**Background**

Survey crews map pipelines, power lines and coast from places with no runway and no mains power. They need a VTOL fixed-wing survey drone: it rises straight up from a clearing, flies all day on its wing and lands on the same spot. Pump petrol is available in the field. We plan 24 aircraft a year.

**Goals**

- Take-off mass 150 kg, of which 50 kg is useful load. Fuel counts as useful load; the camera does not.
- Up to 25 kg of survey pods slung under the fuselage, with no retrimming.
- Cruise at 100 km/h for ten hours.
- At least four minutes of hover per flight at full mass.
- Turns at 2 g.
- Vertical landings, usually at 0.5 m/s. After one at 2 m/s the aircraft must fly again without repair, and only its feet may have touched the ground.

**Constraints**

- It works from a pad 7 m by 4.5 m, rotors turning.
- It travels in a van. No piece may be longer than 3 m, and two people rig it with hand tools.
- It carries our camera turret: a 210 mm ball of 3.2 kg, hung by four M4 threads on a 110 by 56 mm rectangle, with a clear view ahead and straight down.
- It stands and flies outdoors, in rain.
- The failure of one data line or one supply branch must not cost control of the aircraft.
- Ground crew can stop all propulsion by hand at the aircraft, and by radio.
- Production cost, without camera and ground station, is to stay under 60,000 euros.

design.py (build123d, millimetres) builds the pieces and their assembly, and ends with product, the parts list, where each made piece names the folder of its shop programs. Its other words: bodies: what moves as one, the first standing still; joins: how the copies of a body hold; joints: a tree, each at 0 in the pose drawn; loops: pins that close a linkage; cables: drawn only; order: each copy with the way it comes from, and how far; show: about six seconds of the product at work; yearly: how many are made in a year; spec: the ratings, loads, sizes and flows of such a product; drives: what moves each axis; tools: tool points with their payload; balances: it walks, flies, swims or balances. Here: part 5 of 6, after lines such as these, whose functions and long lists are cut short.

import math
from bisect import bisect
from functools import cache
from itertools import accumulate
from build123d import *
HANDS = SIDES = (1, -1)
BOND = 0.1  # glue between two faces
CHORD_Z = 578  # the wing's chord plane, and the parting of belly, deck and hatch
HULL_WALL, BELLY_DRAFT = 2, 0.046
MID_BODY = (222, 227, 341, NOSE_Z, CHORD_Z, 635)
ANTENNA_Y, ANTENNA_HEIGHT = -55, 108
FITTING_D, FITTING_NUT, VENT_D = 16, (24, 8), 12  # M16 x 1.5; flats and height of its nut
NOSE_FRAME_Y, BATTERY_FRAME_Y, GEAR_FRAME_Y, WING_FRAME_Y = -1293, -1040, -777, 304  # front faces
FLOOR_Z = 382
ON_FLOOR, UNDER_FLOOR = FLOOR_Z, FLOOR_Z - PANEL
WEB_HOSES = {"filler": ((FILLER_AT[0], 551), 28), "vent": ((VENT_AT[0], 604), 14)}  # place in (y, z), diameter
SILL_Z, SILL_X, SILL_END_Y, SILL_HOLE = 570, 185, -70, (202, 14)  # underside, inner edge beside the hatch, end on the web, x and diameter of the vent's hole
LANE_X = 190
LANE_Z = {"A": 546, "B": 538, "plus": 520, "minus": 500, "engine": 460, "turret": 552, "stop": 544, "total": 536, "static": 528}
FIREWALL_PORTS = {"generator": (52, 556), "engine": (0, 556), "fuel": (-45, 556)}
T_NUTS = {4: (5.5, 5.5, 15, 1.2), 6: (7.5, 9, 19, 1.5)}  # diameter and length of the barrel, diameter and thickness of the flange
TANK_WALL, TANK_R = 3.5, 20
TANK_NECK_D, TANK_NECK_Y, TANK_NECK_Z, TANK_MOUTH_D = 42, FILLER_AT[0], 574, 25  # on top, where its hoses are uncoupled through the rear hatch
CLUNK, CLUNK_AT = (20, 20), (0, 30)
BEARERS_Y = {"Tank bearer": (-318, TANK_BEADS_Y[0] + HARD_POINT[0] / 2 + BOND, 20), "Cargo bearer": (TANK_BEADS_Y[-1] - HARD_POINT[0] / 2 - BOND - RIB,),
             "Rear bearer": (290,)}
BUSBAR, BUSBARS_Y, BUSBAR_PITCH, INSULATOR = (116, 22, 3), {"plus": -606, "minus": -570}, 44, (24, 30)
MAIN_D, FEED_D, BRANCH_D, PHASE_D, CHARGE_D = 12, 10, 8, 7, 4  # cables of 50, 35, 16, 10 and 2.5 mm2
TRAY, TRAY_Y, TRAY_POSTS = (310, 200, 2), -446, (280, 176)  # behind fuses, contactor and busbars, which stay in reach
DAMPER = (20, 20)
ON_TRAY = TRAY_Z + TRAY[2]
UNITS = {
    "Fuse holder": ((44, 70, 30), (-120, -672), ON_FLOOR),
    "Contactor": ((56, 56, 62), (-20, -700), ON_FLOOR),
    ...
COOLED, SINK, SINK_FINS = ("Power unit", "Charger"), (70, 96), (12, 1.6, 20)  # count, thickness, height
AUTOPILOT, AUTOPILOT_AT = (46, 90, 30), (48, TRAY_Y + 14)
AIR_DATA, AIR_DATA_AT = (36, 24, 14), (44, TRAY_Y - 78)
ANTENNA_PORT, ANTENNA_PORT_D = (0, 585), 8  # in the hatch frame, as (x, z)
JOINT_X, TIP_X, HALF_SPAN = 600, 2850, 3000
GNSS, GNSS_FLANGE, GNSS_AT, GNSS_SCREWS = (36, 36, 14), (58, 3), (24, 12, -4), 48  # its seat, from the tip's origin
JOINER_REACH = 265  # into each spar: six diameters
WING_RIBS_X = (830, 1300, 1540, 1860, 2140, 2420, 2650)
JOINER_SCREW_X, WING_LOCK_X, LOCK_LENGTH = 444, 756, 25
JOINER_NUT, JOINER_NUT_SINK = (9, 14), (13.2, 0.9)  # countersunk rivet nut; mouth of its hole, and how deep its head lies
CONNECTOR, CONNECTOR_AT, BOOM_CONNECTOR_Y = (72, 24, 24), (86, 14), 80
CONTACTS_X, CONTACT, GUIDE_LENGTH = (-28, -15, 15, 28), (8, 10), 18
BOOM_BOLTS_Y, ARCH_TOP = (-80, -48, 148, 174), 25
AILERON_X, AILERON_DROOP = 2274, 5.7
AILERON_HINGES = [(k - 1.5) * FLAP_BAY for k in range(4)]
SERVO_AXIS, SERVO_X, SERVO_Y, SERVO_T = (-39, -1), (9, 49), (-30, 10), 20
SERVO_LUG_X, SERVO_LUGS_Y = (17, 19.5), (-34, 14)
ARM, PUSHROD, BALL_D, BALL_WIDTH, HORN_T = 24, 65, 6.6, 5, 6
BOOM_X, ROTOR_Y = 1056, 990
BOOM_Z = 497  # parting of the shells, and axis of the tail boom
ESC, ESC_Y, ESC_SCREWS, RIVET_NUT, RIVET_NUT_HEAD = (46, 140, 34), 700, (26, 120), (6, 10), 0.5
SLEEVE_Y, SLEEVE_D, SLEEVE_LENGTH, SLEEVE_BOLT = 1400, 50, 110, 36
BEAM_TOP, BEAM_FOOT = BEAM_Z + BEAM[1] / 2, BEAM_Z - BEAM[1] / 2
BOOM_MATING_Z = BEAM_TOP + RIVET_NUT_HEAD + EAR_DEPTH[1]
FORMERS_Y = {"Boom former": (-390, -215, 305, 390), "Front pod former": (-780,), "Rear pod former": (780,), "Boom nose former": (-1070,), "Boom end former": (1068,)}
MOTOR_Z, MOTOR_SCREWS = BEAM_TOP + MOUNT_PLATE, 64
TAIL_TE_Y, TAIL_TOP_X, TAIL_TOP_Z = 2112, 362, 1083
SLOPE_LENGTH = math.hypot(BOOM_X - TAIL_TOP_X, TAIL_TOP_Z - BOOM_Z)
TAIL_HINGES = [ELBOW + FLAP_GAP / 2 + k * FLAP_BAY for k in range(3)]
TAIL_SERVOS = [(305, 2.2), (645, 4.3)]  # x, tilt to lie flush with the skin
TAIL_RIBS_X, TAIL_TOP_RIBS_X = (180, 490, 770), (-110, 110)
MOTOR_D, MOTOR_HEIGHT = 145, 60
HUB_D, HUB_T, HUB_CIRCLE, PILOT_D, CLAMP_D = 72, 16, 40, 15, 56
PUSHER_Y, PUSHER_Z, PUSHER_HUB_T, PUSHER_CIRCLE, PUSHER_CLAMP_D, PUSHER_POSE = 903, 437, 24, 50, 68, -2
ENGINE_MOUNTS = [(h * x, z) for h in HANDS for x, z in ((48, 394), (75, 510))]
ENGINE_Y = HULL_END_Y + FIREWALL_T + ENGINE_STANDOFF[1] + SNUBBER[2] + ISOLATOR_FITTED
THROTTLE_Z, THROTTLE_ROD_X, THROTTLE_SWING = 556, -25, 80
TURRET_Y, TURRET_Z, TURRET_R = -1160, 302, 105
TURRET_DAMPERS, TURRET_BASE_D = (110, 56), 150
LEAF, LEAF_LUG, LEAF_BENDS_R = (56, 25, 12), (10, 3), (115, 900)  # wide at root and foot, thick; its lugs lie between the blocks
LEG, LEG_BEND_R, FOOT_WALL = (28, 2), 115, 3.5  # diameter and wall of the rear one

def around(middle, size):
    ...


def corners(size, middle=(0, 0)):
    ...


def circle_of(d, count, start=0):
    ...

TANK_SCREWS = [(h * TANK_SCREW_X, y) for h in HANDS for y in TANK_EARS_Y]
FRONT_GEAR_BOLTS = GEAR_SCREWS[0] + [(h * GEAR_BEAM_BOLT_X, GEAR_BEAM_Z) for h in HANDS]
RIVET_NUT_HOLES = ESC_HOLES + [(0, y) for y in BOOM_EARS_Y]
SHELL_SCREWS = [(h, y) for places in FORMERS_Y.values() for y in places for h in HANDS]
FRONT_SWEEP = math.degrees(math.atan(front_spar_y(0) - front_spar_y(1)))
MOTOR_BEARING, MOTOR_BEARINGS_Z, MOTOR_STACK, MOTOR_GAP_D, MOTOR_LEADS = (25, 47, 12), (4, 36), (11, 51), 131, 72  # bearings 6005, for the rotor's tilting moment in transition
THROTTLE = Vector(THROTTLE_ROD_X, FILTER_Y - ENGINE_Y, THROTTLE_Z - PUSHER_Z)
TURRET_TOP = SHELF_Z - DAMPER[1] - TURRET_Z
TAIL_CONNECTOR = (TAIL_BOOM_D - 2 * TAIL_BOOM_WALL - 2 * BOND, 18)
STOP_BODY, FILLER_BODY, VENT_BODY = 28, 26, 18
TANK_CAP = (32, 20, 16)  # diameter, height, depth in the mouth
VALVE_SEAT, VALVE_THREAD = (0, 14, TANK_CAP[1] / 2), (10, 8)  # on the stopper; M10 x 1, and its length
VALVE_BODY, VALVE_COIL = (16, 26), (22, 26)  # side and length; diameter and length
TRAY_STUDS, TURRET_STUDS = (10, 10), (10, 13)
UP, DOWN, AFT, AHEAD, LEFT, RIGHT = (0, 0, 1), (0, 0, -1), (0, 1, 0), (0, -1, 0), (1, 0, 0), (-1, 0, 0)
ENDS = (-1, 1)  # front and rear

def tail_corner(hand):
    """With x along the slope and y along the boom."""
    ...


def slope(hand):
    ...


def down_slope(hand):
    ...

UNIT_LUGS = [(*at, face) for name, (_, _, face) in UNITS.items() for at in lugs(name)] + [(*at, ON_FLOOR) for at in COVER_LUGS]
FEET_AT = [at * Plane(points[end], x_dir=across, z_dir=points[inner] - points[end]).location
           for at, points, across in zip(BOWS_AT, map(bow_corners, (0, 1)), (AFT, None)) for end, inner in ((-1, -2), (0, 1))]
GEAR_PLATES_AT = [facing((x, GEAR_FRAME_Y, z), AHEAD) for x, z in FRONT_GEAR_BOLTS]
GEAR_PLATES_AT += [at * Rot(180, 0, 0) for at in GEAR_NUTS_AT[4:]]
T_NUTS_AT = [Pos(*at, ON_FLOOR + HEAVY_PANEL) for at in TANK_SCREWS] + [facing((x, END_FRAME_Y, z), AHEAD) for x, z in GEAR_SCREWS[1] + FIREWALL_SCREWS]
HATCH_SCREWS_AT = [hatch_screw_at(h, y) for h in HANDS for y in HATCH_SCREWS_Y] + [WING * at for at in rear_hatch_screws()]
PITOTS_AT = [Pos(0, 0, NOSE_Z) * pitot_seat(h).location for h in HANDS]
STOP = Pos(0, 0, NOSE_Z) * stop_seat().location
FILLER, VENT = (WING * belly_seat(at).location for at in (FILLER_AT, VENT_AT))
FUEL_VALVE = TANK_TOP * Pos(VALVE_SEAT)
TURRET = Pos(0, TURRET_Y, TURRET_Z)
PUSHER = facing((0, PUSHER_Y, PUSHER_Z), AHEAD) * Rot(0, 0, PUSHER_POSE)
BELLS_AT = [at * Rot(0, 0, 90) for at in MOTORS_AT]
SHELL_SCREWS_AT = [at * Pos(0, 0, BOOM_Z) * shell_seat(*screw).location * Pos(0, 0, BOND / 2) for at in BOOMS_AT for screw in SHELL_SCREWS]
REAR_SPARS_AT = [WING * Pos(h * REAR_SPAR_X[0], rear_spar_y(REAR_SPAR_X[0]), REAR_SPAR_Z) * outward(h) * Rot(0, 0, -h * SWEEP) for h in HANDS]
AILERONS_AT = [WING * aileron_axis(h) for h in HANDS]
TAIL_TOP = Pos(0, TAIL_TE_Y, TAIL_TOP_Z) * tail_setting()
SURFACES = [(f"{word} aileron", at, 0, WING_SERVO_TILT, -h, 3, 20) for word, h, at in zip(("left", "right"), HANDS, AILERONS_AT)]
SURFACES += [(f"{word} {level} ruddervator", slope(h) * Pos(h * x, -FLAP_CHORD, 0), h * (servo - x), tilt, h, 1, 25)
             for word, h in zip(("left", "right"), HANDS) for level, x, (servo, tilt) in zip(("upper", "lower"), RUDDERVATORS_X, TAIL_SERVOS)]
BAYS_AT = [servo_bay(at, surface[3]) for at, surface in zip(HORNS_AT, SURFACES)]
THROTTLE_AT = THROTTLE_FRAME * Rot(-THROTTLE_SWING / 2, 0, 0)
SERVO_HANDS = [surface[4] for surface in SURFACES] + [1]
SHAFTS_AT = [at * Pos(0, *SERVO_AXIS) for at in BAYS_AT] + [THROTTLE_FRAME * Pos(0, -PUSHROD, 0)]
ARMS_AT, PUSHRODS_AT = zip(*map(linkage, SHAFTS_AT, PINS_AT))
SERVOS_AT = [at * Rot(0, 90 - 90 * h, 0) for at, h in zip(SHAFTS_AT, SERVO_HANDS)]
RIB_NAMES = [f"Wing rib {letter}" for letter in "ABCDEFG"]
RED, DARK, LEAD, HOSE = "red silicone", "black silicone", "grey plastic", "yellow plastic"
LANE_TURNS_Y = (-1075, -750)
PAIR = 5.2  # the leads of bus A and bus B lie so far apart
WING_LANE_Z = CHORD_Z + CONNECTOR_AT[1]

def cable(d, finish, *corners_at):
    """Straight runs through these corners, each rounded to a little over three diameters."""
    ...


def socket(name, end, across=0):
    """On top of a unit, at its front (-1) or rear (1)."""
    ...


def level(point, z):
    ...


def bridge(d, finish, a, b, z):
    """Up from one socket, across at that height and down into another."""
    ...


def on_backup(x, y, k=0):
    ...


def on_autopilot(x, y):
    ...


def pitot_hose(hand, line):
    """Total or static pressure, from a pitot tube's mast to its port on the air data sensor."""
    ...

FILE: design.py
def sensor_cables():
    aerial, video, eye, pilot = socket("Radio", 1, 8), socket("Radio", -1, 8), socket("Rangefinder", -1), on_autopilot(14, -36)
    (x, y), air_z, high, (port_x, port_z), edge = AIR_DATA_AT, ON_TRAY + AIR_DATA[2] / 2, LANE_Z["turret"], ANTENNA_PORT, TRAY_Y - TRAY[1] / 2 - 5
    return [
        bridge(3, LEAD, on_autopilot(14, 20), socket("Radio", 1, -8), 554),
        cable(3, LEAD, eye, level(eye, 450), (110, edge, 450), (110, edge, 548), level(pilot, 548), pilot),
        cable(3, LEAD, (x, y + AIR_DATA[1] / 2, air_z), (x, AUTOPILOT_AT[1] - AUTOPILOT[1] / 2, air_z)),
        cable(5, LEAD, video, level(video, high), (LANE_X, -600, high), (LANE_X, LANE_TURNS_Y[0], high), (4, LANE_TURNS_Y[0], high), (4, TURRET_Y, high),
              (4, TURRET_Y, TURRET_Z + TURRET_TOP + 10)),
        cable(4, DARK, aerial, level(aerial, port_z), (port_x, -370, port_z), (port_x, ANTENNA_Y, port_z), (0, ANTENNA_Y, MID_BODY[-1] - HULL_WALL - 14)),
        *(pitot_hose(h, line) for h in HANDS for line in ("total", "static")),
    ]


def fuel_hoses():
    """Filler, pick-up, feed and vent; all three outer ones uncouple at the stopper. The vent runs forward, so that one of its ends is above the fuel at any pitch."""
    (size, (x, y), _), (port_x, port_z), (d, high, deep) = UNITS["Fuel pump"], FIREWALL_PORTS["fuel"], TANK_CAP
    low, side_z, under_deck, bay_y, (vent_y, vent_z) = 405, TANK_NECK_Z + high / 2, 624, WING_FRAME_Y + 26, WEB_HOSES["vent"][0]
    filler, vent = ([(at * Pos(0, 0, -depth - run)).position for run in (0, lead)] for at, depth, lead in ((FILLER, FILLER_BODY - BOND, 16), (VENT, VENT_BODY, 22)))
    return [
        cable(10, HOSE, *filler, (-141, TANK_NECK_Y, side_z), (-d / 2, TANK_NECK_Y, side_z)),
        bridge(8, HOSE, (0, TANK_NECK_Y, TANK_NECK_Z - deep), (*CLUNK_AT, FLOOR_Z + TANK_WALL + CLUNK[1]), 470),
        cable(8, HOSE, (FUEL_VALVE * Pos(0, VALVE_BODY[1], 0)).position, (0, bay_y, side_z), (x, bay_y, 490), (x, bay_y, low), (x, y - size[1] / 2, low)),
        cable(8, HOSE, (x, y + size[1] / 2, low), (x, 485, low), (port_x, 485, port_z), (port_x, ENGINE_Y + 70, port_z)),
        cable(6, HOSE, (-8, TANK_NECK_Y, TANK_NECK_Z + high), (-8, TANK_NECK_Y, under_deck), (-45, 150, under_deck), (-45, vent_y, under_deck), (-140, vent_y, vent_z),
              (-SILL_HOLE[0], vent_y, vent_z), (-SILL_HOLE[0], vent_y, 505), (vent[1].X, vent_y, 455), *vent[::-1]),
    ]


def engine_cables():
    bay_y, box_y, low, (port_x, port_z) = WING_FRAME_Y + 42, ENGINE_Y + 70, LANE_Z["engine"], FIREWALL_PORTS["generator"]
    power, control, shut = socket("Power unit", 1, 16), socket("Engine controller", 1, 10), socket("Engine controller", -1, 12)
    servo, gauge = (SERVOS_AT[-1] * Pos(SERVO_X[1], -14, 0)).position, Vector(8, TANK_NECK_Y, TANK_NECK_Z + TANK_CAP[1])
    coil = (FUEL_VALVE * Pos(VALVE_BODY[0] / 2 + VALVE_COIL[1], VALVE_BODY[1] / 2, 0)).position
    return [
        cable(8, LEAD, power, level(power, low), (LANE_X, power.Y, low), (LANE_X, bay_y, low), (port_x, 450, port_z), (port_x, ENGINE_Y + 42, port_z),
              (24, ENGINE_Y + 42, PUSHER_Z + 50.6)),
        cable(8, LEAD, control, level(control, FIREWALL_PORTS["engine"][1]), (control.X, box_y, FIREWALL_PORTS["engine"][1])),
        bridge(4, LEAD, socket("Engine controller", 1, -12), socket("Fuel pump", 1), 440),
        cable(3, LEAD, coil, coil + (18, 0, 0), (coil.X + 18, bay_y, coil.Z), level(shut, 540), shut),
        cable(3, LEAD, gauge, level(gauge, 606), (8, bay_y, 598), (-22, 385, 590), socket("Engine controller", -1, -12)),
        cable(3, LEAD, servo, (38, servo.Y, servo.Z), (38, 800, 575), (2, 735, 575), (2, box_y + 34, 575)),
        # The first backup battery cranks the engine through the starter relay and its fuse; each is charged by a lead of its own
        bridge(8, RED, on_backup(0, -60), socket("Starter relay", -1), 462),
        bridge(8, RED, socket("Starter relay", 1, 5), socket("Power unit", -1, -6), 470), bridge(8, DARK, on_backup(0, -30), socket("Power unit", -1, 6), 478),
        bridge(4, LEAD, on_backup(12, 60), socket("Power unit", -1, 17), 464),
        bridge(4, LEAD, on_backup(0, 30, 1), socket("Power unit", 1, 8.5), 484),
        # The power unit feeds the charger, and shares its stub of bus B with it
        bridge(8, LEAD, socket("Power unit", 1, -17), socket("Charger", 1, 17), 436), bridge(3, LEAD, socket("Power unit", 1, -6), socket("Charger", 1, 6), 448),
    ]


def wing_cables(hand):
    """From the wing's plug: lift current and both buses to the boom's socket, a stub of one bus to the aileron's servo, and of the other to the receiver."""
    def out(x, y, z=WING_LANE_Z):
        return hand * x, y, z

    def to_boom(d, finish, across):
        y, z = BOOM_CONNECTOR_Y + across, CHORD_Z + ARCH_TOP - 5
        return cable(d, finish, out(start, CONNECTOR_AT[0] + across), out(900, y), out(980, y, z), out(BOOM_X, y, z), out(BOOM_X, y, BOOM_MATING_Z + CONNECTOR[2]))

    k, start, (x, y, seat) = HANDS.index(hand), JOINT_X + CONNECTOR[2], GNSS_AT
    end, turn = ((SERVOS_AT[k] * Pos(SERVO_X[1] + run, -10, 4 * SERVO_HANDS[k])).position for run in (0, 30))
    tip_z = CHORD_Z + seat + 10
    return [
        *(to_boom(BRANCH_D, finish, across) for across, finish in zip(CONTACTS_X, (RED, RED, DARK, DARK))), *(to_boom(5, LEAD, across) for across in around(0, PAIR)),
        cable(5, LEAD, out(start, CONNECTOR_AT[0] + 8), out(900, BOOM_CONNECTOR_Y + 8), out(1100, BOOM_CONNECTOR_Y + 8), out(2100, 67, WING_LANE_Z - 2), turn, end),
        cable(5, LEAD, out(start, CONNECTOR_AT[0] - 8), out(900, BOOM_CONNECTOR_Y - 8), out(1100, BOOM_CONNECTOR_Y - 8), out(2140, 45, WING_LANE_Z - 2),
              out(2200, 28, WING_LANE_Z - 2), out(2330, 28, WING_LANE_Z - 2), out(2400, 42, WING_LANE_Z - 2), out(2700, 40, WING_LANE_Z - 3), out(2800, y, tip_z),
              out(TIP_X + x - GNSS[0] / 2, y, tip_z)),
    ]

def boom_cables(hand):
    """From the boom's plug, past the bolts' bushes and along inside the beam, to both speed controllers and the tail's socket: each has a lead of each bus."""
    def at(x, y, z):
        return hand * (BOOM_X + x), y, z

    def past_bushes(f, x, side, z, low):
        leave, (first, last) = f * BOOM_CONNECTOR_Y + CONNECTOR[0] / 2, sorted(f * y for y in BOOM_BOLTS_Y)[-2:]
        return [at(x, f * leave, z), at(x, f * (leave + 9), z), at(12.5 * side, f * (first - 6), low), at(12.5 * side, f * (last + 20), low)]

    def branch(d, finish, f, side, z, low, apart):
        face, top, rise = ESC_Y - ESC[1] / 2, BEAM_TOP + 15, apart * side / 2
        return cable(d, finish, *past_bushes(f, 7.5 * side, side, z, low), at(rise, f * 520, low), at(rise, f * (592 - BEAM_TOP + low), low), at(rise, f * 607, top),
                     at(rise, f * face, top))

    lead_z = MOTOR_Z + 4
    return [
        *(branch(BRANCH_D, finish, f, side, 535, 532, 18) for f in ENDS for finish, side in ((RED, 1), (DARK, -1))),
        *(branch(4, LEAD, f, side, 528, 523, PAIR) for f in ENDS for side in SIDES),
        *(cable(d, finish, at(x, f * (ESC_Y + ESC[1] / 2), lead_z), at(x, f * (ROTOR_Y - MOTOR_LEADS), lead_z))
          for f in ENDS for d, finish, x in ((PHASE_D, DARK, -14), (PHASE_D, RED, -5), (PHASE_D, "blue silicone", 4), (3, LEAD, 14))),
        *(cable(5, LEAD, *past_bushes(1, x, side, 528, 514), at(12.5 * side, 400, 505), at(x, 640, 505), at(x, 840, 519), at(x, 990, 519), at(x, 1010, BOOM_Z + 13),
                at(x, SLEEVE_Y - TAIL_CONNECTOR[1], BOOM_Z + 13)) for side in SIDES for x in [side * PAIR / 2]),
    ]


def tail_cables(hand):
    """Bus A ends at the upper ruddervator's servo and bus B at the lower one's, through tail boom, root and ribs."""
    def at(x, y, frame=tail_corner):
        return (frame(hand) * Pos(hand * x, y)).position

    first = 2 + 2 * HANDS.index(hand)
    upper, lower = ((SERVOS_AT[k] * Pos(SERVO_X[1], -14, 4 * hand)).position for k in (first, first + 1))
    along, start = Plane(down_slope(hand)).x_dir, SLEEVE_Y + TAIL_CONNECTOR[1] - TAIL_TE_Y
    return [
        cable(4, LEAD, at(SLOPE_LENGTH - 10, start), at(SLOPE_LENGTH - 10, -196), at(470, -196, slope), upper + along * 30, upper),
        cable(4, LEAD, at(SLOPE_LENGTH + 10, start), at(SLOPE_LENGTH + 10, -150), lower + along * 30, lower),
    ]


# ---------------------------------------------------------------- Pieces

LOCKED = ", thread lock"
GREY, BLACK = "#a3acb8 paint", "#141518 paint"
SKINS = ["Belly", "Left stub skin", "Right stub skin", "Deck", "Hatch", "Rear hatch", "Nose cone", "Upper boom shell", "Lower boom shell", "Tail top skin",
         "Aileron skin", "Ruddervator skin",
         *(f"{hand} {side} {what} skin" for hand in ("Left", "Right") for side in ("upper", "lower") for what in ("wing", "tail"))]
AILERON_WEBS, TAIL_WEBS = [f"Aileron web {letter}" for letter in "ABC"], [f"Tail web {letter}" for letter in "AB"]
PANELS = ["Nose frame", "Nose ring", "Joint frame", "Battery frame", "Gear frame", "Hatch frame", "Hatch landing", "Wing frame", "End frame", "Side web", "Sill",
          "Battery floor", "Payload floor", "Tank floor", "Engine floor", "Turret shelf", "Stub former", *RIB_NAMES, "Tail rib A", "Tail rib B", "Tail rib C", "Tail top rib",
          "Tank rail", *BEARERS_Y, *AILERON_WEBS, *TAIL_WEBS, "Notch rib"]
RODS = ["Aileron hinge rod", "Tail hinge rod"]
SPARS = ["Centre spar", "Wing joiner", "Inner spar", "Outer spar"]


def made(material, finish, *names):
    return {name: {"folder": name.lower().replace(" ", "_"), "material": material, "finish": finish} for name in names}


def bought(what, finish, material, grams, *threads):
    return {"bought": what, "finish": finish, "material": material, "grams": grams, "threads": list(threads)}


def standard(what, *names):
    return {name: {"bought": what} for name in names}


def thread(d, start, end, male=False):
    return {"male": male, "d": d, "pitch": {3: 0.5, 4: 0.7, 6: 1, 8: 1.25, 10: 1, 16: 1.5}[d], "from": list(start), "to": list(end)}


def studs(size, d, lengths):
    return thread(d, (0, 0, 0), (0, 0, -lengths[0]), True), thread(d, (0, 0, size[1]), (0, 0, size[1] + lengths[1]), True)


LIFT_MOTOR = "brushless outrunner motor 145 x 60, 24S 34 KV, 13 kW peak, with magnetic encoder"
PETROL_ENGINE = "petrol motor, injected two-stroke opposed twin 275 cm3 18 kW, with starter-generator 24 V 1 kW, Hall encoder and silencers"
SERVO = "brushless servo 40 x 20, 24 V 1 A, 6 N m, CAN, with magnetic encoder"
GIMBAL = "sealed pan and tilt camera gimbal 24 V 30 W, daylight and thermal, Ethernet, with brushless motors, encoders and slip ring"
WING_CONNECTOR, TAIL_PLUG = "self-mating connector, 4 x 200 A and 12 x 5 A, floating contacts", "self-mating connector, 8 x 5 A"
BALL_LINK = "pushrod 65 mm with M3 ball ends"
WEBBING = "polyester webbing strap 25 mm with cam buckle"
FUEL_RUBBER = ("black rubber", "rubber NBR")
ARM_THREAD = thread(3, (BALL_WIDTH / 2, 0, -ARM), (BALL_WIDTH / 2 + 4, 0, -ARM))
PLASTIC, RUBBER, METAL = ("black plastic", "PA6"), ("black rubber", "rubber EPDM"), ("black anodised aluminium", "aluminium 6061-T6")

PIECES = {
    **made("PC", GREY, *SKINS),
    **made("PET", GREY, "Tank hatch"),  # petrol drips on it from the drain valve
    **made("plywood", "birch", *PANELS),
    **made("PA12", GREY, "Left wing tip", "Right wing tip", "Left tail root", "Right tail root", "Tail elbow", "Servo hatch A", "Servo hatch B", "Horn"),
    **made("PA12", "light grey plastic", "Hatch tab", "Hatch ledge", "Left pitot boss", "Right pitot boss", "Stop boss", "Busbar cover", "Flap rib", "Servo frame",
           "Tank chock", *FORMERS_Y),
    **made("rubber NBR", "black rubber", "Leaf pad"),
    **made("HDPE", "white plastic", "Fuel tank"),
    **made("copper", "tin", "Busbar"),
    **made("FR4", "green", "Power board"),
    **made("stainless steel 304", "stainless steel", *RODS),
    **made("aluminium 7075-T6", "aluminium", *SPARS),
    **made("aluminium 6061-T6", "aluminium", "Centre rear spar", "Rear spar", "Slope spar", "Slope front spar", "Tail top spar", "Spar reducer", "Boom beam",
           "Crush bush", "Cross bush", "Fishplate bush", "Bow bush", "Isolator sleeve", "Boom rib", "Motor mount", "Fishplate", "Hinge bracket", "Avionics tray",
           "Tray post", "Firewall", "Engine standoff", "Spar hanger", "Hard point", "Upper doubler", "Lower doubler", "Gear beam", "Gear plate"),
    **made("aluminium 6061-T6", GREY, "Tail stub", "Tail sleeve", "Tail boom", "Tail collar"),
    **made("aluminium 6061-T6", METAL[0], "Left stub rib", "Right stub rib", "Left root rib", "Right root rib", "Rotor clamp", "Pusher clamp",
           "Front gear block", "Rear gear block"),
    **made("aluminium 7075-T6", METAL[0], "Leaf cap"),
    **made("aluminium 7075-T6", BLACK, "Front landing bow"),
    **made("alloy steel 42CrMo4", BLACK, "Rear landing bow"),

    "Lift motor stator": bought(LIFT_MOTOR, *METAL, 2050, *(thread(6, (*at, 0), (*at, MOTOR_STACK[0])) for at in corners((MOTOR_SCREWS, MOTOR_SCREWS)))),
    "Lift motor bell": bought(LIFT_MOTOR, *METAL, 1220, *(thread(6, (*at, MOTOR_HEIGHT), (*at, 49)) for at in circle_of(HUB_CIRCLE, 4, 45))),
    "Lift motor bearing": bought(LIFT_MOTOR, "steel", "bearing steel 100Cr6", 80),
    "Speed controller": bought("brushless speed controller 24S 200 A peak, two CAN buses, with blade parking", "aluminium", "aluminium 6061-T6", 560),
    "Clockwise lift rotor": bought("carbon propeller 56 x 26 inch, clockwise", BLACK, "carbon fibre", 520),
    "Anticlockwise lift rotor": bought("carbon propeller 56 x 26 inch, anticlockwise", BLACK, "carbon fibre", 520),
    "Pusher propeller": bought("carbon pusher propeller 28 x 24 inch", BLACK, "carbon fibre", 330),
    "Engine": bought(PETROL_ENGINE, GREY, "aluminium A356", 8200,
                     *(thread(3, (x := THROTTLE.X + SERVO_LUG_X[1], y := THROTTLE.Y + PUSHROD - lug, THROTTLE.Z), (x + 11, y, THROTTLE.Z)) for lug in SERVO_LUGS_Y)),
    "Crankshaft": bought(PETROL_ENGINE, "steel", "alloy steel 42CrMo4", 1500, *(thread(6, (*at, 0), (*at, 14)) for at in circle_of(PUSHER_CIRCLE, 6))),
    "Throttle shaft": bought(PETROL_ENGINE, "stainless steel", "stainless steel 304", 60, ARM_THREAD),
    "Engine isolator": bought("oil-resistant rubber mount 32 x 12 with spigot, for a through bolt", *FUEL_RUBBER, 11),
    "Snubbing washer": bought("snubbing washer 8.4 x 34 x 2", "stainless steel", "stainless steel 304", 13),
    **{name + " damper": bought("rubber bobbin 20 x 20, M4 studs", *RUBBER, 14, *studs(DAMPER, 4, lengths)) for name, lengths in (("Tray", TRAY_STUDS), ("Turret", TURRET_STUDS))},
    "Servo": bought(SERVO, *METAL, 78),
    "Servo arm": bought(SERVO, *METAL, 6, ARM_THREAD),
    "Hinge bush": bought("oil-filled sintered bronze plain bush 4 x 7 x 8", "bronze", "sintered bronze", 1.4),
    "Pushrod": bought(BALL_LINK, "stainless steel", "stainless steel 304", 6),
    "Rod end ball": bought(BALL_LINK, "brass", "brass C360", 1),
    "Turret base": bought(GIMBAL, GREY, "aluminium 6061-T6", 700, *(thread(4, (*at, TURRET_TOP), (*at, TURRET_TOP - 11)) for at in corners(TURRET_DAMPERS))),
    "Turret yoke": bought(GIMBAL, GREY, "aluminium 6061-T6", 900),
    "Camera ball": bought(GIMBAL, GREY, "aluminium 6061-T6", 1600),
    "Lift battery": bought("lithium polymer battery 12S 44.4 V 30 Ah, with protection, balancer, thermistor and keyed sockets", "blue plastic", "PVC", 8000),
    "Backup battery": bought("lithium polymer battery 6S 22.2 V 5 Ah, with protection, balancer, thermistor and charging lead", "blue plastic", "PVC", 720),
    **{name: {**bought(WEBBING, "black fabric", "fabric", grams), "flexible": True} for name, grams in (("Tank strap", 60), ("Battery strap", 55), ("Backup strap", 20))},
    "Fuse holder": bought("two-way fuse holder with fuses 125 V 400 A and 10 A", *PLASTIC, 170),
    "Contactor": bought("contactor 120 V 500 A with precharge, coil 24 V 4 W", *PLASTIC, 430),
    "Starter relay": bought("relay 24 V 100 A with fuse 60 A, coil 24 V 4 W", *PLASTIC, 90),
    "Rangefinder": bought("laser rangefinder 5 V 1 W, serial", *PLASTIC, 45),
    "Power unit": bought("sealed starter and generator power unit 24 V 60 A, with two diode-isolated 6S 2 A charging outlets and through-wall heat sink, CAN", *METAL, 700),
    "Charger": bought("sealed isolating step-up battery charger, 24 V in, 24S 100.8 V 7 A out, with through-wall heat sink, CAN", *METAL, 650),
    **{name + " lug": bought(f"{kind} crimp lug {area} mm2 for M6", "tin", "copper", grams)
       for name, kind, area, grams in (("Feed", "straight", 35, 16), ("Main", "right-angle", 50, 26), ("Charge", "right-angle", 2.5, 2))},
    "Engine controller": bought("engine control unit 24 V 2 A, CAN", *METAL, 160),
    "Fuel pump": bought("fuel pump 24 V 1 A 3 bar, with filter and regulator", *METAL, 180),
    "Radio": bought("data and video radio 24 V 10 W, Ethernet and serial", *METAL, 110),
    "Autopilot": bought("autopilot 5 V 3 W, triple inertial unit and barometer, two CAN buses", *PLASTIC, 100),
    "Satellite receiver": bought("sealed satellite receiver with compass 24 V 1 W, CAN", *PLASTIC, 35),
    "Air data sensor": bought("dual air data sensor 5 V 0.2 W, two total and two static ports", *PLASTIC, 15),
    "Stop switch": bought("sealed emergency stop button with key release, two breaking contacts 24 V 6 A", "red plastic", "PA6", 35,
                          thread(FITTING_D, (0, 0, 0), (0, 0, -15), True)),
    "Antenna": bought("whip antenna 900 MHz, M6 stud", GREY, "PA6", 20, thread(6, (0, 0, 0), (0, 0, -12), True)),
    "Antenna socket": bought("flanged antenna socket M6 for a coaxial lead", "nickel", "brass C360", 25, thread(6, (0, 0, 0), (0, 0, -13))),
    "Pitot tube": bought("cranked pitot-static tube 8 mm, two nipples", GREY, "aluminium 6061-T6", 18),
    "Tank stopper": bought("expanding tank stopper 25 mm with quick couplings, M10 x 1 pick-up port, roll-over vent valve and level sensor", *FUEL_RUBBER, 90,
                           thread(VALVE_THREAD[0], VALVE_SEAT, Vector(VALVE_SEAT) - (0, VALVE_THREAD[1] + 3, 0))),
    "Fuel valve": bought("normally closed solenoid fuel valve 24 V 4 W, M10 x 1, with quick coupling", *METAL, 85,
                         thread(VALVE_THREAD[0], (0, 0, 0), (0, -VALVE_THREAD[1], 0), True)),
    "Filler coupling": bought("dry-break bulkhead fuel coupling M16 with dust cap", *METAL, 22, thread(FITTING_D, (0, 0, 0), (0, 0, -14), True)),
    "Drain valve": bought("push-to-drain fuel valve with expanding bush 14 mm", *FUEL_RUBBER, 18),
    "Fuel clunk": bought("weighted fuel pick-up with felt filter", "brass", "brass C360", 30),
    "Vent nipple": bought("bulkhead hose nipple 12 mm, for 4 mm bore", *METAL, 3),
    "Grommet": bought("grommet for a 14 mm hole in 3 mm sheet", *FUEL_RUBBER, 1),
    "Short edge grommet": bought("grommet strip for 2 mm sheet, cut to length", *RUBBER, 1),
    **{name + " seal": bought("self-adhesive closed-cell foam strip 3 mm, cut to length", "black foam", "foam", 2) for name in ("Rear hatch", "Front arch", "Rear arch")},
    **{name + " tape": {**bought("glass fibre tape with epoxy, cut to length", "white fabric", "fabric", grams), "flexible": True}
       for name, grams in (("Left wing", 60), ("Right wing", 60), ("Tail", 22), ("Tail top", 11))},
    "Insulator": bought("busbar insulator 24 x 30, M6", "red plastic", "bakelite", 28, thread(6, (0, 0, 0), (0, 0, 14)),
                        thread(6, (0, 0, INSULATOR[1]), (0, 0, INSULATOR[1] - 14))),
    **{name + " socket": bought(WING_CONNECTOR, *PLASTIC, 110) for name in ("Wing", "Boom")},
    **{name + " plug": bought(WING_CONNECTOR + ", plug", *PLASTIC, 110) for name in ("Wing", "Boom")},
    "Tail socket": bought(TAIL_PLUG, *PLASTIC, 18),
    "Tail plug": bought(TAIL_PLUG + ", plug", *PLASTIC, 18),
    "Front foot": bought(f"rubber shoe for {LEAF[1]} x {LEAF[2]} flat bar, with steel insert", *RUBBER, 24),
    "Foot": bought(f"rubber ferrule for {LEG[0]} mm tube, with steel insert", *RUBBER, 22),
    "Wing lock": bought("T-handle screw M6 x 25 with locking patch", GREY, "stainless steel 304", 45, thread(6, (0, 0, 0), (0, 0, -LOCK_LENGTH), True)),
    "Rivet nut": bought("blind rivet nut M4, small head", "zinc steel", "mild steel S235", 1, thread(4, (0, 0, -3), (0, 0, -RIVET_NUT[1]))),
    "Joiner nut": bought("countersunk blind rivet nut M6", "zinc steel", "mild steel S235", 4, thread(6, (0, 0, -6), (0, 0, -JOINER_NUT[1]))),
    **{name: bought(f"pronged T-nut M{d} x {T_NUTS[d][1]}", "zinc steel", "mild steel S235", grams, thread(d, (0, 0, T_NUTS[d][3]), (0, 0, -T_NUTS[d][1])))
       for name, d, grams in (("T-nut", 6, 5), ("Floor nut", 4, 2))},

    **standard("INSERT M4x6", "Hatch insert"), **standard("STANDOFF M3x8", "Board standoff"), **standard("ISO2338 10x40", "Shear pin"),
    **standard("ISO7089 M4", "Washer M4"), **standard("ISO7089 M6", "Washer M6"), **standard("ISO7380 M6x16", "Hard point screw" + LOCKED),
    **standard("ISO7380 M4x8", "Hatch screw"), **standard("ISO7380 M4x12", "Connector screw"), **standard("ISO4026 M2.5x4", "Hinge screw" + LOCKED),
    **standard("TAPPING 2.9x9.5", "Servo hatch screw", "Servo screw", "Shell screw", "Receiver screw"), **standard("ISO4035 M16x1.5", "Fitting nut"),
    **standard("ISO4762 M3x6", "Board screw" + LOCKED), **standard("ISO4762 M3x10", "Link screw" + LOCKED),
    **standard("ISO4762 M3x12", "Throttle servo screw" + LOCKED), **standard("ISO4762 M3x16", "Horn screw"),
    **standard("ISO4762 M4x12", "Unit screw" + LOCKED), **standard("ISO4762 M4x16", "Post screw" + LOCKED),
    **standard("ISO4762 M4x40", "Controller screw" + LOCKED),
    **standard("ISO4762 M6x16", *(name + " screw" + LOCKED for name in ("Firewall", "Insulator", "Terminal", "Motor"))),
    **standard("ISO4762 M6x30", "Gear screw" + LOCKED, "Rotor screw" + LOCKED), **standard("ISO4762 M6x40", "Pusher screw" + LOCKED),
    **standard("ISO4762 M6x25", "Joiner screw" + LOCKED), **standard("ISO4762 M6x60", "Cross bolt"), **standard("ISO4762 M8x16", "Standoff screw" + LOCKED),
    **standard("ISO4762 M8x50", "Engine bolt" + LOCKED), **standard("ISO4762 M8x55", "Bow bolt"), **standard("ISO4762 M8x60", "Fishplate bolt"),
    **standard("ISO4762 M8x80", "Boom bolt" + LOCKED), **standard("ISO4762 M8x30", "Leaf screw" + LOCKED),
    **standard("ISO10642 M6x60", "Gear bolt"), **standard("ISO7380 M6x20", "Tank screw" + LOCKED),
    **standard("ISO10511 M3", "Horn nut"), **standard("ISO10511 M4", "Unit nut", "Tray nut", "Turret nut"),
    **standard("ISO7040 M6", "Terminal nut", "Cross nut", "Gear nut"), **standard("ISO7040 M8", "Fishplate nut", "Bow nut"),
}


# ---------------------------------------------------------------- Bodies, joints and drives

def copies(name, count=1, k=0):
    """The k-th set of so many copies."""
    return [f"{name}-{k * count + n + 1}" for n in range(count)]


def nth(name, k):
    return f"{name}-{k + 1}"


def axis_of(at, axis):
    return {"at": list(at.position), "axis": list(getattr(Plane(at), axis + "_dir"))}


ROTORS = [f"{end} {hand} rotor" for hand in ("left", "right") for end in ("front", "rear")]
ROTOR_COPIES = ["Clockwise lift rotor-1", "Anticlockwise lift rotor-1", "Anticlockwise lift rotor-2", "Clockwise lift rotor-2"]
FLAPS = [surface[0] for surface in SURFACES]
FLAP_SKINS = [copies("Aileron skin", 2, k) for k in range(2)] + [copies("Ruddervator skin", 2, k) for k in range(4)]
FLAP_RIBS, FLAP_BUSHES = ([copies(name, 7, k) for k in range(2)] + [copies(name, 26)[14 + 3 * k:17 + 3 * k] for k in range(4)] for name in ("Flap rib", "Hinge bush"))
SERVO_HATCHES = [f"Servo hatch {'A' if h > 0 else 'B'}-{SERVO_HANDS[:k + 1].count(h)}" for k, h in enumerate(SERVO_HANDS[:-1])]
TAIL_BRACKETS = [copies("Hinge bracket", 14)[8 + 3 * k:11 + 3 * k] for k in range(2)]
LINKED = [*FLAPS, "throttle"]

BODIES = {
    "airframe": ["Belly-1"],
    **{name: [nth("Lift motor bell", k), ROTOR_COPIES[k], nth("Rotor clamp", k), *copies("Rotor screw" + LOCKED, 4, k)] for k, name in enumerate(ROTORS)},
    "pusher": ["Crankshaft-1", "Pusher propeller-1", "Pusher clamp-1", *copies("Pusher screw" + LOCKED, 6)],
    **{name: [*FLAP_SKINS[k], *FLAP_RIBS[k], *FLAP_BUSHES[k], nth("Horn", k), nth("Horn screw", k), nth("Horn nut", k), nth("Rod end ball", 2 * k + 1)]
       for k, name in enumerate(FLAPS)},
    "throttle": ["Throttle shaft-1", nth("Link screw" + LOCKED, len(LINKED)), nth("Rod end ball", 2 * len(LINKED) - 1)],
    **{name + " servo": [nth("Servo arm", k), nth("Link screw" + LOCKED, k), nth("Rod end ball", 2 * k)] for k, name in enumerate(LINKED)},
    **{name + " pushrod": [nth("Pushrod", k)] for k, name in enumerate(LINKED)},
    "camera pan": ["Turret yoke-1"],
    "camera tilt": ["Camera ball-1"],
}


def hinge(name, at, axis, on="airframe", **more):
    return {"name": name, "type": "hinge", "on": on, "moves": name, **axis_of(at, axis), **more}


JOINTS = [
    *(hinge(name, at, "z") for name, at in zip(ROTORS, BELLS_AT)),
    hinge("pusher", PUSHER, "z"),
    *(hinge(name, at, "x", range=[-swing, swing]) for name, at, *_, swing in SURFACES),
    hinge("throttle", THROTTLE_AT, "x", range=[0, THROTTLE_SWING]),
    *(hinge(name + " servo", at, "x") for name, at in zip(LINKED, SHAFTS_AT)),
    *(hinge(name + " pushrod", at, "x", name + " servo") for name, at in zip(LINKED, PUSHRODS_AT)),
    hinge("camera pan", TURRET, "z"),
    hinge("camera tilt", TURRET, "x", "camera pan", range=[-20, 100]),
]


def drive(joint, fixed, moving, rated, peak, speed):
    return {"joint": joint, "by": [fixed, moving], "rated": rated, "peak": peak, "speed": speed}


RPM = 6  # degrees a second
DRIVES = [
    *(drive(name, nth("Lift motor stator", k), nth("Lift motor bell", k), 26, 50, 2600 * RPM) for k, name in enumerate(ROTORS)),
    drive("pusher", "Engine-1", "Crankshaft-1", 25, 30, 6500 * RPM),
    *(drive(name, nth("Servo", k), nth("Servo arm", k), 3, 6, 300) for k, name in enumerate(LINKED)),
    drive("camera pan", "Turret base-1", "Turret yoke-1", 0.5, 1, 60),
    drive("camera tilt", "Turret yoke-1", "Camera ball-1", 0.3, 0.6, 60),
]


# ---------------------------------------------------------------- Joins and order of assembly

def joined(how, first, *others):
    return [[first, other, how] for other in others]


def glued(first, *others):
    return joined("glue", first, *others)


def put(what, way=None, travel=40, *then):
    """Copies that come from that way; further moves lead on outward."""
    step = {"put": [what] if isinstance(what, str) else list(what)}
    if then:
        return {**step, "path": [list(Vector(way) * travel), *map(list, then)]}
    return {**step, "from": list(way), "travel": travel} if way else step


def strapped(names):
    return {"put": names, "in_place": "tied"}


def group(name, *steps):
    return {"group": name, "steps": list(steps)}


def bolted(travel, *names):
    """Steps that screw units down from above."""
    screws = [c for name in names for c in copies("Unit screw" + LOCKED, 2, list(UNITS).index(name))]
    return [put([name + "-1" for name in names], UP, travel), put(screws, UP, travel)]


BAY_FRAMES = ["Battery frame-1", "Gear frame-1", "Hatch frame-1", "Wing frame-1"]
PITOT_BOSSES, BOWS = ["Left pitot boss-1", "Right pitot boss-1"], ["Front landing bow-1", "Rear landing bow-1"]
BEARERS = [copy for name, places in BEARERS_Y.items() for copy in copies(name, len(places))]
END_NUTS = copies("T-nut", len(T_NUTS_AT))[len(TANK_SCREWS):]
FEET = copies("Front foot", 2) + copies("Foot", 2)
STUB_RIBS, STUB_SKINS = ([f"{hand} stub {what}-1" for hand in ("Left", "Right")] for what in ("rib", "skin"))
FLOOR_NUTS = [[nth("Floor nut", k) for k, (_, y, _) in enumerate(at for at in UNIT_LUGS if at[2] == ON_FLOOR) if y * end > 0] for end in ENDS]  # payload and engine floor


def connector_steps(kind, k, way):
    """One of the four kinds of connector half, and its screws."""
    name = ("Wing socket", "Wing plug", "Boom socket", "Boom plug")[kind]
    return [put(nth(name, k), way), put(copies("Connector screw", 2, 2 * kind + k), way)]


def fuselage_joins():
    stubs = [*copies("Stub former", 2), *STUB_RIBS]
    return [
        *(join for web in copies("Side web", 2) for join in glued(web, *BAY_FRAMES, "Battery floor-1", "Payload floor-1", "Centre spar-1", "Centre rear spar-1")),
        *glued("Battery floor-1", *BAY_FRAMES[:2]), *glued("Payload floor-1", *BAY_FRAMES[1:3]), *glued("Engine floor-1", "Wing frame-1", "End frame-1"),
        *(join for k in range(2) for join in glued(nth("Tank rail", k), nth("Side web", k), *BAY_FRAMES[2:]) + joined("press", nth("Tank rail", k), *copies("T-nut", 3, k))),
        *glued("Tank floor-1", *BEARERS, *copies("Tank chock", 2)), *glued("Tank hatch-1", *BEARERS),
        *glued("Turret shelf-1", "Nose frame-1", "Nose ring-1", "Joint frame-1", "Battery frame-1"),
        *glued("Nose ring-1", "Joint frame-1", "Nose cone-1"),
        *(join for k, boss in enumerate(PITOT_BOSSES) for join in glued(boss, "Nose cone-1", nth("Pitot tube", k))),
        *(join for k in range(2) for join in glued(nth("Spar hanger", k), nth("Side web", k), "Centre spar-1")),
        *(join for k in range(2) for join in glued(nth("Sill", k), nth("Side web", k), "Joint frame-1", *BAY_FRAMES[:3], "Hatch landing-1")),
        *glued("Belly-1", "Joint frame-1", *BAY_FRAMES, "End frame-1", *copies("Sill", 2), "Vent nipple-1", "Filler coupling-1"), *glued("Nose cone-1", "Stop boss-1"),
        *glued("Hatch landing-1", "Hatch frame-1", "Rear arch seal-1"), *glued("Joint frame-1", "Front arch seal-1"), *glued("Hatch ledge-1", "Rear hatch seal-1"),
        *(join for k, skin in enumerate(STUB_SKINS) for join in glued(skin, "Deck-1", *stubs[k::2])),
        *glued("Deck-1", "Belly-1", *BAY_FRAMES[2:], "End frame-1", *stubs, "Hatch ledge-1", "Antenna socket-1"),
        *glued("Centre spar-1", *stubs), *glued("Centre rear spar-1", *stubs),
        *(join for k in range(2) for join in joined("crimp", nth("Wing joiner", k), *copies("Joiner nut", 4)[k::2])),
        *glued("Hatch-1", *copies("Hatch tab", 4)),
        *([nth("Hatch insert", k), nth("Hatch tab", k), "press"] for k in range(4)), *joined("press", "Hatch ledge-1", *copies("Hatch insert", 4, 1)),  # set hot
        *(join for nuts, floor in zip(FLOOR_NUTS, ("Payload", "Engine")) for join in joined("press", floor + " floor-1", *nuts)),
        *glued("Gear frame-1", "Gear beam-1"), *joined("press", "End frame-1", *END_NUTS),
        *(join for k, rib in enumerate(STUB_RIBS) for join in glued(rib, *copies("Shear pin", 2, k))),
        *joined("press", "Avionics tray-1", *copies("Board standoff", 4)),
        *glued("Avionics tray-1", "Autopilot-1", "Air data sensor-1"),  # foam tape
        # A screw swells stopper and drain valve in the tank's holes, and the grommets spring into theirs
        *joined("press", "Fuel tank-1", "Tank stopper-1", "Drain valve-1"), ["Fuel clunk-1", "Fuel tank-1", "rests"], *joined("press", "Firewall-1", *copies("Grommet", 3)),
        # Each strap is bonded under its floor and closed by a cam buckle
        *(join for strap in copies("Tank strap", 2) for join in joined("tie", strap, "Fuel tank-1") + glued(strap, "Tank floor-1")),
        *(join for strap in copies("Battery strap", 2) for join in joined("tie", strap, *copies("Lift battery", 2)) + glued(strap, "Battery floor-1")),
        *(join for k in range(2) for join in joined("tie", nth("Backup strap", k), nth("Backup battery", k)) + glued(nth("Backup strap", k), "Payload floor-1")),
        *glued(BOWS[0], *FEET[:2]), *joined("press", BOWS[1], *FEET[2:]), *glued(BOWS[1], *copies("Bow bush", 2)),
        *([pad, seat, "glue"] for pad, seat in zip(copies("Leaf pad", 4), copies("Front gear block", 2) + copies("Leaf cap", 2))),
    ]


def tank_steps():
    """The tank is strapped down and leak-tested on the bench, and goes in from below."""
    return [
        group("stopper", put("Tank stopper-1"), put("Fuel valve-1", AFT)),
        group("tank", put("Tank floor-1"), put(BEARERS, DOWN), put(copies("Hard point", 4), DOWN), put(copies("Washer M6", 4), UP),
              put(copies("Hard point screw" + LOCKED, 4), UP), put(copies("Tank chock", 2), UP),
              put("Fuel tank-1", UP), put("Fuel clunk-1", UP, 60, (0, TANK_NECK_Y - CLUNK_AT[1], 0), (0, 0, 160)), put("@stopper", UP), put("Drain valve-1", DOWN),
              strapped(copies("Tank strap", 2)), put("Tank hatch-1", DOWN)),
        put("@tank", DOWN, 280), put(copies("Washer M6", 8 + len(TANK_SCREWS))[8:], DOWN), put(copies("Tank screw" + LOCKED, len(TANK_SCREWS)), DOWN, 50),
    ]


def front_gear_steps():
    """The bolts go in from the battery bay."""
    count, up = len(FRONT_GEAR_BOLTS), (0, 0, 260)
    plates = copies("Gear plate", len(GEAR_PLATES_AT))
    return [
        put(copies("Front gear block", 2), DOWN, 200), put(plates[:count], AHEAD, 20, up), put(copies("Gear bolt", count), AHEAD, 65, up), put(plates[count:], AFT, 20, up),
        put(copies("Gear nut", count), AFT, 22, up),
    ]


def fuselage_steps():
    sides, button = list(enumerate((LEFT, RIGHT))), Plane(STOP).z_dir
    rear = [(k, Plane(at).z_dir) for k, at in enumerate(HATCH_SCREWS_AT)][4:]
    return [
        put("Wing frame-1"),
        *(step for k, way in sides for step in (
            group(f"rail {k + 1}", put(nth("Tank rail", k)), put(copies("T-nut", 3, k), UP)),
            group(f"web {k + 1}", put(nth("Side web", k)), put(nth("Spar hanger", k), way), put(f"@rail {k + 1}", way)), put(f"@web {k + 1}", AHEAD))),
        put("Hatch frame-1", AHEAD, 730),
        group("payload floor", put("Payload floor-1"), put(FLOOR_NUTS[0], DOWN), *bolted(70, "Fuse holder", "Contactor", "Starter relay", "Rangefinder", *COOLED),
              put(copies("Insulator", 4), UP, 70), put(copies("Washer M6", 4, 1) + copies("Washer M4", 4), DOWN),
              put(copies("Insulator screw" + LOCKED, 4), DOWN), put(copies("Busbar", 2), UP), put(copies("Feed lug", 4) + copies("Main lug", 2), UP),
              put("Charge lug-1", UP), put(copies("Terminal screw" + LOCKED, 6), UP),
              *(put(nth("Terminal nut", k), DOWN, 14, (0, 32 * way, 0), (0, 0, 120)) for k, way in enumerate((-1, 1))),
              put("Busbar cover-1", UP, 80), put(copies("Unit screw" + LOCKED, 2, len(UNITS)), UP, 80),
              put(copies("Tray post", 4), UP, 70), put(copies("Post screw" + LOCKED, 4), DOWN), put(copies("Tray damper", 4), UP), put(copies("Backup battery", 2), UP, 130),
              strapped(copies("Backup strap", 2))),
        put("@payload floor", AHEAD, 30, (0, 0, 260)),
        group("gear frame", put("Gear frame-1"), put("Gear beam-1", AFT)), put("@gear frame", AHEAD, 310),
        put("Battery floor-1", AHEAD, 270), put("Battery frame-1", AHEAD),
        group("engine floor", put("Engine floor-1"), put(FLOOR_NUTS[1], DOWN)), put("@engine floor", AFT),
        group("end frame", put("End frame-1"), put(END_NUTS, AHEAD)), put("@end frame", AFT),
        group("firewall", put("Firewall-1"), put(copies("Grommet", 3), AFT), put(copies("Engine standoff", 4), AFT), put(copies("Standoff screw" + LOCKED, 4), AHEAD)),
        put("@firewall", AFT),
        put(copies("Firewall screw" + LOCKED, 4), AFT),
        put("Turret shelf-1", AHEAD), put("Joint frame-1", UP, 160), put("Nose ring-1", UP, 280), put("Nose frame-1", AHEAD),
        *(put(nth("Sill", k), way, 70) for k, way in sides), put("Hatch landing-1", UP, 70),
        put("Centre spar-1", LEFT, 850), put("Centre rear spar-1", LEFT, 850),
        *(put(nth("Stub former", k), way, 220) for k, way in sides),
        *(step for k, way in sides for step in (group(f"stub rib {k + 1}", put(STUB_RIBS[k]), put(copies("Shear pin", 2, k), way), *connector_steps(0, k, way)),
                                                put(f"@stub rib {k + 1}", way))),
        group("avionics", put("Avionics tray-1"), put(copies("Board standoff", 4), DOWN), *bolted(70, "Radio"), put(copies("Unit nut", 2), DOWN), put("Power board-1", UP),
              put(copies("Board screw" + LOCKED, 4), UP),
              put(["Autopilot-1", "Air data sensor-1"], UP)),
        put("Belly-1", DOWN, 320), put(STUB_SKINS, DOWN, 60), put("Vent nipple-1", Plane(VENT).z_dir), put("Filler coupling-1", Plane(FILLER).z_dir),
        put("Fitting nut-2", -Plane(FILLER).z_dir, 26, (0, 30, 0), (0, 0, 120)),
        *front_gear_steps(), put(copies("Rear gear block", 2), AFT, 60), put(copies("Gear screw" + LOCKED, 4), AFT),
        put("@avionics", UP, 160), put(copies("Tray nut", 4), UP),
        *(group(f"joiner {k + 1}", put(nth("Wing joiner", k)), put(copies("Joiner nut", 4)[k::2], DOWN)) for k in range(2)),
        *(put(f"@joiner {k + 1}", way, JOINER_REACH + 20) for k, way in sides), put(copies("Joiner screw" + LOCKED, 2), DOWN, 50),
        group("nose", put("Nose cone-1"), *(put(boss, -Plane(at).z_dir, 30) for boss, at in zip(PITOT_BOSSES, PITOTS_AT))), put("@nose", AHEAD, 200),
        put("Stop boss-1", -button, 30, (70, 70, 0), (0, 0, -160)), put("Stop switch-1", button, 60),
        put("Fitting nut-1", -button, 30, (70, 70, 0), (0, 0, -160)),
        group("turret", put(["Turret base-1", "Turret yoke-1", "Camera ball-1"]), put(copies("Turret damper", 4), UP)), put("@turret", DOWN, 170),
        *(put(names, UP, 40, (0, 160, 0), (0, 0, 120)) for names in (copies("Washer M4", 4, 1), copies("Turret nut", 4))),
        *(put(nth("Pitot tube", k), Plane(at).z_dir, 30) for k, at in enumerate(PITOTS_AT)),
        group("ledge", put("Hatch ledge-1"), *(put(nth("Hatch insert", k), way) for k, way in rear)),
        group("deck", put("Deck-1"), put("@ledge", DOWN, 70), put("Antenna socket-1", DOWN, 70)), put("@deck", UP, 90), put("Antenna-1", UP),
        *tank_steps(), *bolted(260, "Engine controller", "Fuel pump"), put(["Rear hatch seal-1", "Front arch seal-1", "Rear arch seal-1"], UP, 70),
        put("Rear hatch-1", UP), *(put(nth("Hatch screw", k), way) for k, way in rear),
        put("Lift battery-1", UP, 260), put("Lift battery-2", UP, 260), strapped(copies("Battery strap", 2)),
        group("hatch", put("Hatch-1"), put(copies("Hatch tab", 4), DOWN), put(copies("Hatch insert", 2), LEFT), put(copies("Hatch insert", 2, 1), RIGHT)),
        put("@hatch", UP, 100),
        *(put(copies("Hatch screw", 2, k), way) for k, way in sides),
        put(copies("Leaf pad", 2), DOWN), put(BOWS[0], DOWN),
        *(step for k in range(2) for step in (group(f"cap {k + 1}", put(nth("Leaf cap", k)), put(nth("Leaf pad", k + 2), UP)), put(f"@cap {k + 1}", DOWN))),
        put(copies("Leaf screw" + LOCKED, 4), DOWN),
        group("rear bow", put(BOWS[1]), put(copies("Bow bush", 2), AFT)), put("@rear bow", DOWN), put(copies("Bow bolt", 2), AHEAD, 60), put(copies("Bow nut", 2), AFT, 20),
        *(put(foot, -Plane(at).z_dir) for foot, at in zip(FEET, FEET_AT)),
    ]


def engine_steps():
    k = len(FLAPS)
    outward_from = [Vector(x, 0, z - PUSHER_Z).normalized() * 60 if z > PUSHER_Z else Vector(DOWN) * 110 for x, z in ENGINE_MOUNTS]
    return [
        put(copies("Snubbing washer", 4), AFT),
        group("engine", put(["Engine-1", "Crankshaft-1", "Throttle shaft-1"]), put(copies("Engine isolator", 4), AHEAD),
              *(put(name, AFT, 5, way) for name, way in zip(copies("Engine isolator", 4, 1), outward_from)), put(copies("Isolator sleeve", 4), AHEAD),
              *(put(name, AFT, 2, way) for name, way in zip(copies("Snubbing washer", 4, 1), outward_from)),
              put([nth("Servo", k), nth("Servo arm", k)], RIGHT, 14, (0, 0, 100)),
              put(copies("Throttle servo screw" + LOCKED, 2), RIGHT, 14, (0, 0, 100)),
              put([nth("Pushrod", k), *copies("Rod end ball", 2, k)], UP, 60), put(copies("Link screw" + LOCKED, k + 2)[k:], RIGHT, 12, (0, 0, 60))),
        put("@engine", AFT), *(put(name, AFT, 51, way) for name, way in zip(copies("Engine bolt" + LOCKED, 4), outward_from)),
    ]


def flap_joins(k):
    return [*(join for skin in FLAP_SKINS[k] for join in glued(skin, *FLAP_RIBS[k])), *glued(*FLAP_SKINS[k]), *glued(FLAP_SKINS[k][1], nth("Horn", k)),
            *([rib, bush, "glue"] for rib, bush in zip(FLAP_RIBS[k], FLAP_BUSHES[k]))]


def flap_steps(k):
    hinge_plane = Plane(SURFACES[k][1])
    upper, lower = FLAP_SKINS[k]
    ribs = [step for rib, bush in zip(FLAP_RIBS[k], FLAP_BUSHES[k])
            for step in (group("bushed " + rib, put(rib), put(bush, hinge_plane.x_dir, 12)), put("@bushed " + rib, hinge_plane.z_dir))]
    return [group(FLAPS[k], put(lower), *ribs, put(upper, hinge_plane.z_dir), put(nth("Horn", k), -hinge_plane.z_dir)),
            put("@" + FLAPS[k], hinge_plane.y_dir, 110)]


def servo_steps(k):
    bay = Plane(BAYS_AT[k])
    side, down = bay.x_dir * -SERVO_HANDS[k], -bay.z_dir
    return [
        group(FLAPS[k] + " servo", put([nth("Servo", k), nth("Servo arm", k)]), put([nth("Pushrod", k), *copies("Rod end ball", 2, k)], side),
              put(nth("Link screw" + LOCKED, k), side), put(SERVO_HATCHES[k], down), put(copies("Servo screw", 2, k), side)),
        put(f"@{FLAPS[k]} servo", down, 50), put(copies("Servo hatch screw", 4, k), down), put(nth("Horn screw", k), side), put(nth("Horn nut", k), -side),
    ]


WING_TAPES = ["Left wing tape-1", "Right wing tape-1"]


def wing_names(k):
    word = ("Left", "Right")[k]
    return word + " root rib-1", [f"{word} {side} wing skin-1" for side in ("upper", "lower")], word + " wing tip-1", [nth(name, k) for name in RIB_NAMES]


def wing_joins(k):
    root, skins, tip, ribs = wing_names(k)
    return [
        *glued(nth("Inner spar", k), root, *ribs[:3], nth("Boom rib", k), nth("Spar reducer", k)),
        *glued(nth("Outer spar", k), nth("Spar reducer", k), *ribs[3:6]),
        *glued(nth("Rear spar", k), root, *ribs, nth("Boom rib", k), *copies("Hinge bracket", 4, k), nth("Servo frame", k)),
        *(join for skin in skins for join in glued(skin, root, *ribs, nth("Boom rib", k), tip)), *glued(*skins),
        *glued(WING_TAPES[k], *skins), *glued(nth("Notch rib", k), *skins, nth("Hinge bracket", 4 * k)),
        *(join for bay, web in enumerate(AILERON_WEBS) for join in glued(nth(web, k), *skins, *copies("Hinge bracket", 4, k)[bay:bay + 2])),
    ]


def wing_steps(k):
    """Ribs and brackets are threaded on the rear spar and set in a bonding jig; the main spar then goes through them from the root."""
    root, skins, tip, ribs = wing_names(k)
    out, along = Vector(HANDS[k], 0, 0), Plane(REAR_SPARS_AT[k]).x_dir
    beads = [*zip(WING_RIBS_X, ribs), (BOOM_X, nth("Boom rib", k)), (AILERON_X, nth("Servo frame", k)),
             *zip((AILERON_X + x for x in AILERON_HINGES), copies("Hinge bracket", 4, k))]
    return [
        group(f"wing {k + 1}", put(nth("Rear spar", k)), put(root, -along), *(put(name, along, HALF_SPAN - x) for x, name in sorted(beads)),
              group(f"main spar {k + 1}", put(nth("Inner spar", k)), put(nth("Spar reducer", k), out, 130), put(nth("Outer spar", k), out, 130)),
              put(f"@main spar {k + 1}", -out, 1860), put([nth(name, k) for name in (*AILERON_WEBS, "Notch rib")], Plane(AILERONS_AT[k]).y_dir),
              *connector_steps(1, k, -out), *connector_steps(2, k, DOWN), put(skins[0], UP, 80), put(WING_TAPES[k], DOWN, 80), put(skins[1], DOWN, 80),
              group(f"tip {k + 1}", put(tip), put(nth("Satellite receiver", k), DOWN), put(copies("Receiver screw", 2, k), DOWN)), put(f"@tip {k + 1}", out),
              *flap_steps(k), put(nth("Aileron hinge rod", k), along, 1300), put(nth("Hinge screw" + LOCKED, k), -Plane(AILERONS_AT[k]).z_dir), *servo_steps(k)),
        put(f"@wing {k + 1}", out, JOINER_REACH + 20), put(nth("Wing lock", k), DOWN, 70),
    ]


def boom_formers(k):
    waist, front, rear, nose, end = (copies(name, len(places), k) for name, places in FORMERS_Y.items())
    return waist, front + rear, nose, end

def boom_joins(k):
    (waist, pods, nose, end), bushes = boom_formers(k), copies("Fishplate bush", 4, k)
    return [*glued(nth("Boom beam", k), *waist, *pods, *copies("Crush bush", 4, k), *copies("Cross bush", 4, k), *bushes[:2], *copies("Short edge grommet", 2, k),
                   nth("Upper doubler", k), nth("Lower doubler", k)),
            *glued(nth("Lower boom shell", k), *waist, *pods, *nose, *end), *joined("crimp", nth("Boom beam", k), *copies("Rivet nut", len(RIVET_NUT_HOLES), k)),
            *glued(nth("Tail stub", k), nth("Tail sleeve", k), nth("Tail socket", k), *bushes[2:], *end)]


def boom_steps(k):
    """The boom is wired and tested open; the upper shell goes on last, and the boom then plugs into the wing."""
    out, (waist, pods, nose, end), ends = Vector(HANDS[k], 0, 0), boom_formers(k), (2 * k, 2 * k + 1)
    bushes, screws = copies("Fishplate bush", 4, k), list(enumerate(SHELL_SCREWS_AT))[k * len(SHELL_SCREWS):(k + 1) * len(SHELL_SCREWS)]
    return [
        group(f"tail stub {k + 1}", put(nth("Tail stub", k)), put(bushes[2:], out, 50)),
        group(f"lower shell {k + 1}", put(nth("Lower boom shell", k)), put(nose, UP, 70)),
        group(f"boom {k + 1}", put(nth("Boom beam", k)), put(copies("Crush bush", 4, k), DOWN, 60), put(nth("Upper doubler", k), UP), put(nth("Lower doubler", k), DOWN),
              put(waist[:2], AHEAD, 850), put(waist[2:], AFT, 850), put(pods, DOWN, 60),
              put(copies("Rivet nut", len(RIVET_NUT_HOLES), k) + copies("Short edge grommet", 2, k), UP), *connector_steps(3, k, UP),
              put(copies("Cross bush", 4, k) + bushes[:2], out, 50), put(copies("Motor mount", 2, k), UP),
              put(nth("Fishplate", ends[0]), LEFT, 80), put(nth("Fishplate", ends[1]), RIGHT, 80), put(f"@tail stub {k + 1}", AFT, 110), put(end, AFT, 360),
              put(copies("Cross bolt", 4, k) + copies("Fishplate bolt", 4, k), out, 80), put(copies("Cross nut", 4, k) + copies("Fishplate nut", 4, k), -out, 60),
              put(f"@lower shell {k + 1}", DOWN, 80), put(nth("Tail socket", k), AFT), put(nth("Tail sleeve", k), AFT, 70),
              *(put([nth("Lift motor stator", m), *copies("Lift motor bearing", 2, m), nth("Lift motor bell", m)], UP, 60) for m in ends),
              put(copies("Motor screw" + LOCKED, 8, k), DOWN, 90), put(copies("Speed controller", 2, k), UP), put(copies("Controller screw" + LOCKED, 8, k), UP),
              put(nth("Upper boom shell", k), UP, 150), *(put(nth("Shell screw", n), Plane(at).z_dir) for n, at in screws)),
        put(f"@boom {k + 1}", DOWN, 150), put(copies("Boom bolt" + LOCKED, 4, k), DOWN, 90),
    ]


def slope_names(k):
    word = ("Left", "Right")[k]
    return [f"{word} {side} tail skin-1" for side in ("upper", "lower")], [nth("Tail rib " + letter, k) for letter in "ABC"], [nth("Tail elbow", k), word + " tail root-1"]


def tail_joins(k):
    skins, ribs, ends = slope_names(k)
    top = nth("Tail top skin", k)
    return [
        *glued(nth("Slope spar", k), *ribs, *ends, *TAIL_BRACKETS[k], *copies("Servo frame", 2, k + 1)), *glued(nth("Slope front spar", k), *ribs),
        *(join for skin in skins for join in glued(skin, *ribs, *ends)), *glued(*skins), *glued(nth("Tail tape", k), *skins),
        *(join for bay, web in enumerate(TAIL_WEBS) for join in glued(nth(web, k), *skins, *TAIL_BRACKETS[k][bay:bay + 2])),
        *glued("Tail top spar-1", ends[0], nth("Tail top rib", k)), *glued(top, *copies("Tail top rib", 2), *copies("Tail elbow", 2), "Tail top tape-1"),
        *glued(nth("Tail boom", k), ends[1], nth("Tail collar", k), nth("Tail plug", k)),
    ]


def slope_steps(k):
    skins, ribs, (elbow, root) = slope_names(k)
    down, up = Plane(down_slope(HANDS[k])).x_dir, Plane(slope(HANDS[k])).z_dir
    front = Plane(down_slope(HANDS[k]) * Rot(0, 0, -FRONT_SWEEP)).x_dir
    beads = [*zip(TAIL_RIBS_X, ribs), *zip(TAIL_HINGES, TAIL_BRACKETS[k]), *zip((x for x, _ in TAIL_SERVOS), copies("Servo frame", 2, k + 1))]
    flaps = (2 * k + 2, 2 * k + 3)
    return [
        put(elbow, (HANDS[k], 0, 0), 60), put(nth("Slope spar", k), down, 60), *(put(name, down, SLOPE_LENGTH + 40 - x) for x, name in sorted(beads)),
        put(nth("Slope front spar", k), front, 720), put([nth(name, k) for name in TAIL_WEBS], Plane(slope(HANDS[k])).y_dir),
        put(skins[0], up, 60), put(nth("Tail tape", k), -up, 60), put(skins[1], -up, 60), put(root, down, 60), *(step for n in flaps for step in flap_steps(n)),
        put(nth("Tail hinge rod", k), down, 900), put(nth("Hinge screw" + LOCKED, k + 2), -up),
        *(step for n in flaps for step in servo_steps(n)), put(nth("Tail boom", k), AHEAD, 170), put(nth("Tail collar", k), AHEAD, 360), put(nth("Tail plug", k), AHEAD),
    ]


ORDER = [
    *fuselage_steps(), *engine_steps(), *wing_steps(0), *wing_steps(1), *boom_steps(0), *boom_steps(1),
    group("tail", put("Tail top spar-1"), put("Tail top rib-1", RIGHT, 240), put("Tail top rib-2", LEFT, 240), *slope_steps(0), *slope_steps(1),
          put("Tail top skin-1", Plane(TAIL_TOP).z_dir), *(put(name, -Plane(TAIL_TOP).z_dir) for name in ("Tail top tape-1", "Tail top skin-2"))),
    put("@tail", AFT, 80), put(copies("Cross bolt", 2, 4), UP, 80), put(copies("Cross nut", 2, 4), DOWN),
    put(ROTOR_COPIES, UP), put(copies("Rotor clamp", 4), UP), put(copies("Rotor screw" + LOCKED, 16), UP),
    put("Pusher propeller-1", AFT), put("Pusher clamp-1", AFT), put(copies("Pusher screw" + LOCKED, 6), AFT, 50),
]


def spin(turns):
    """The lift rotors, each turning its own way."""
    return {name: 360 * turns * hand for name, hand in zip(ROTORS, (-1, 1, 1, -1))}


def steer(roll, pitch):
    return {name: (roll if "left" in name else -roll) if "aileron" in name else pitch for name in FLAPS}


product = {
    "name": "Petrol-electric VTOL fixed-wing survey drone",
    "yearly": 24,
    "pieces": PIECES,
    "bodies": BODIES,
    "joins": [*fuselage_joins(), *(join for k in range(2) for join in wing_joins(k) + boom_joins(k) + tail_joins(k)),
              *(join for k in range(len(FLAPS)) for join in flap_joins(k)),
              *glued(*copies("Tail top skin", 2))],  # tape laps the long leading edges; shorter seams are bonded edge to edge over frames and ribs
    "joints": JOINTS,
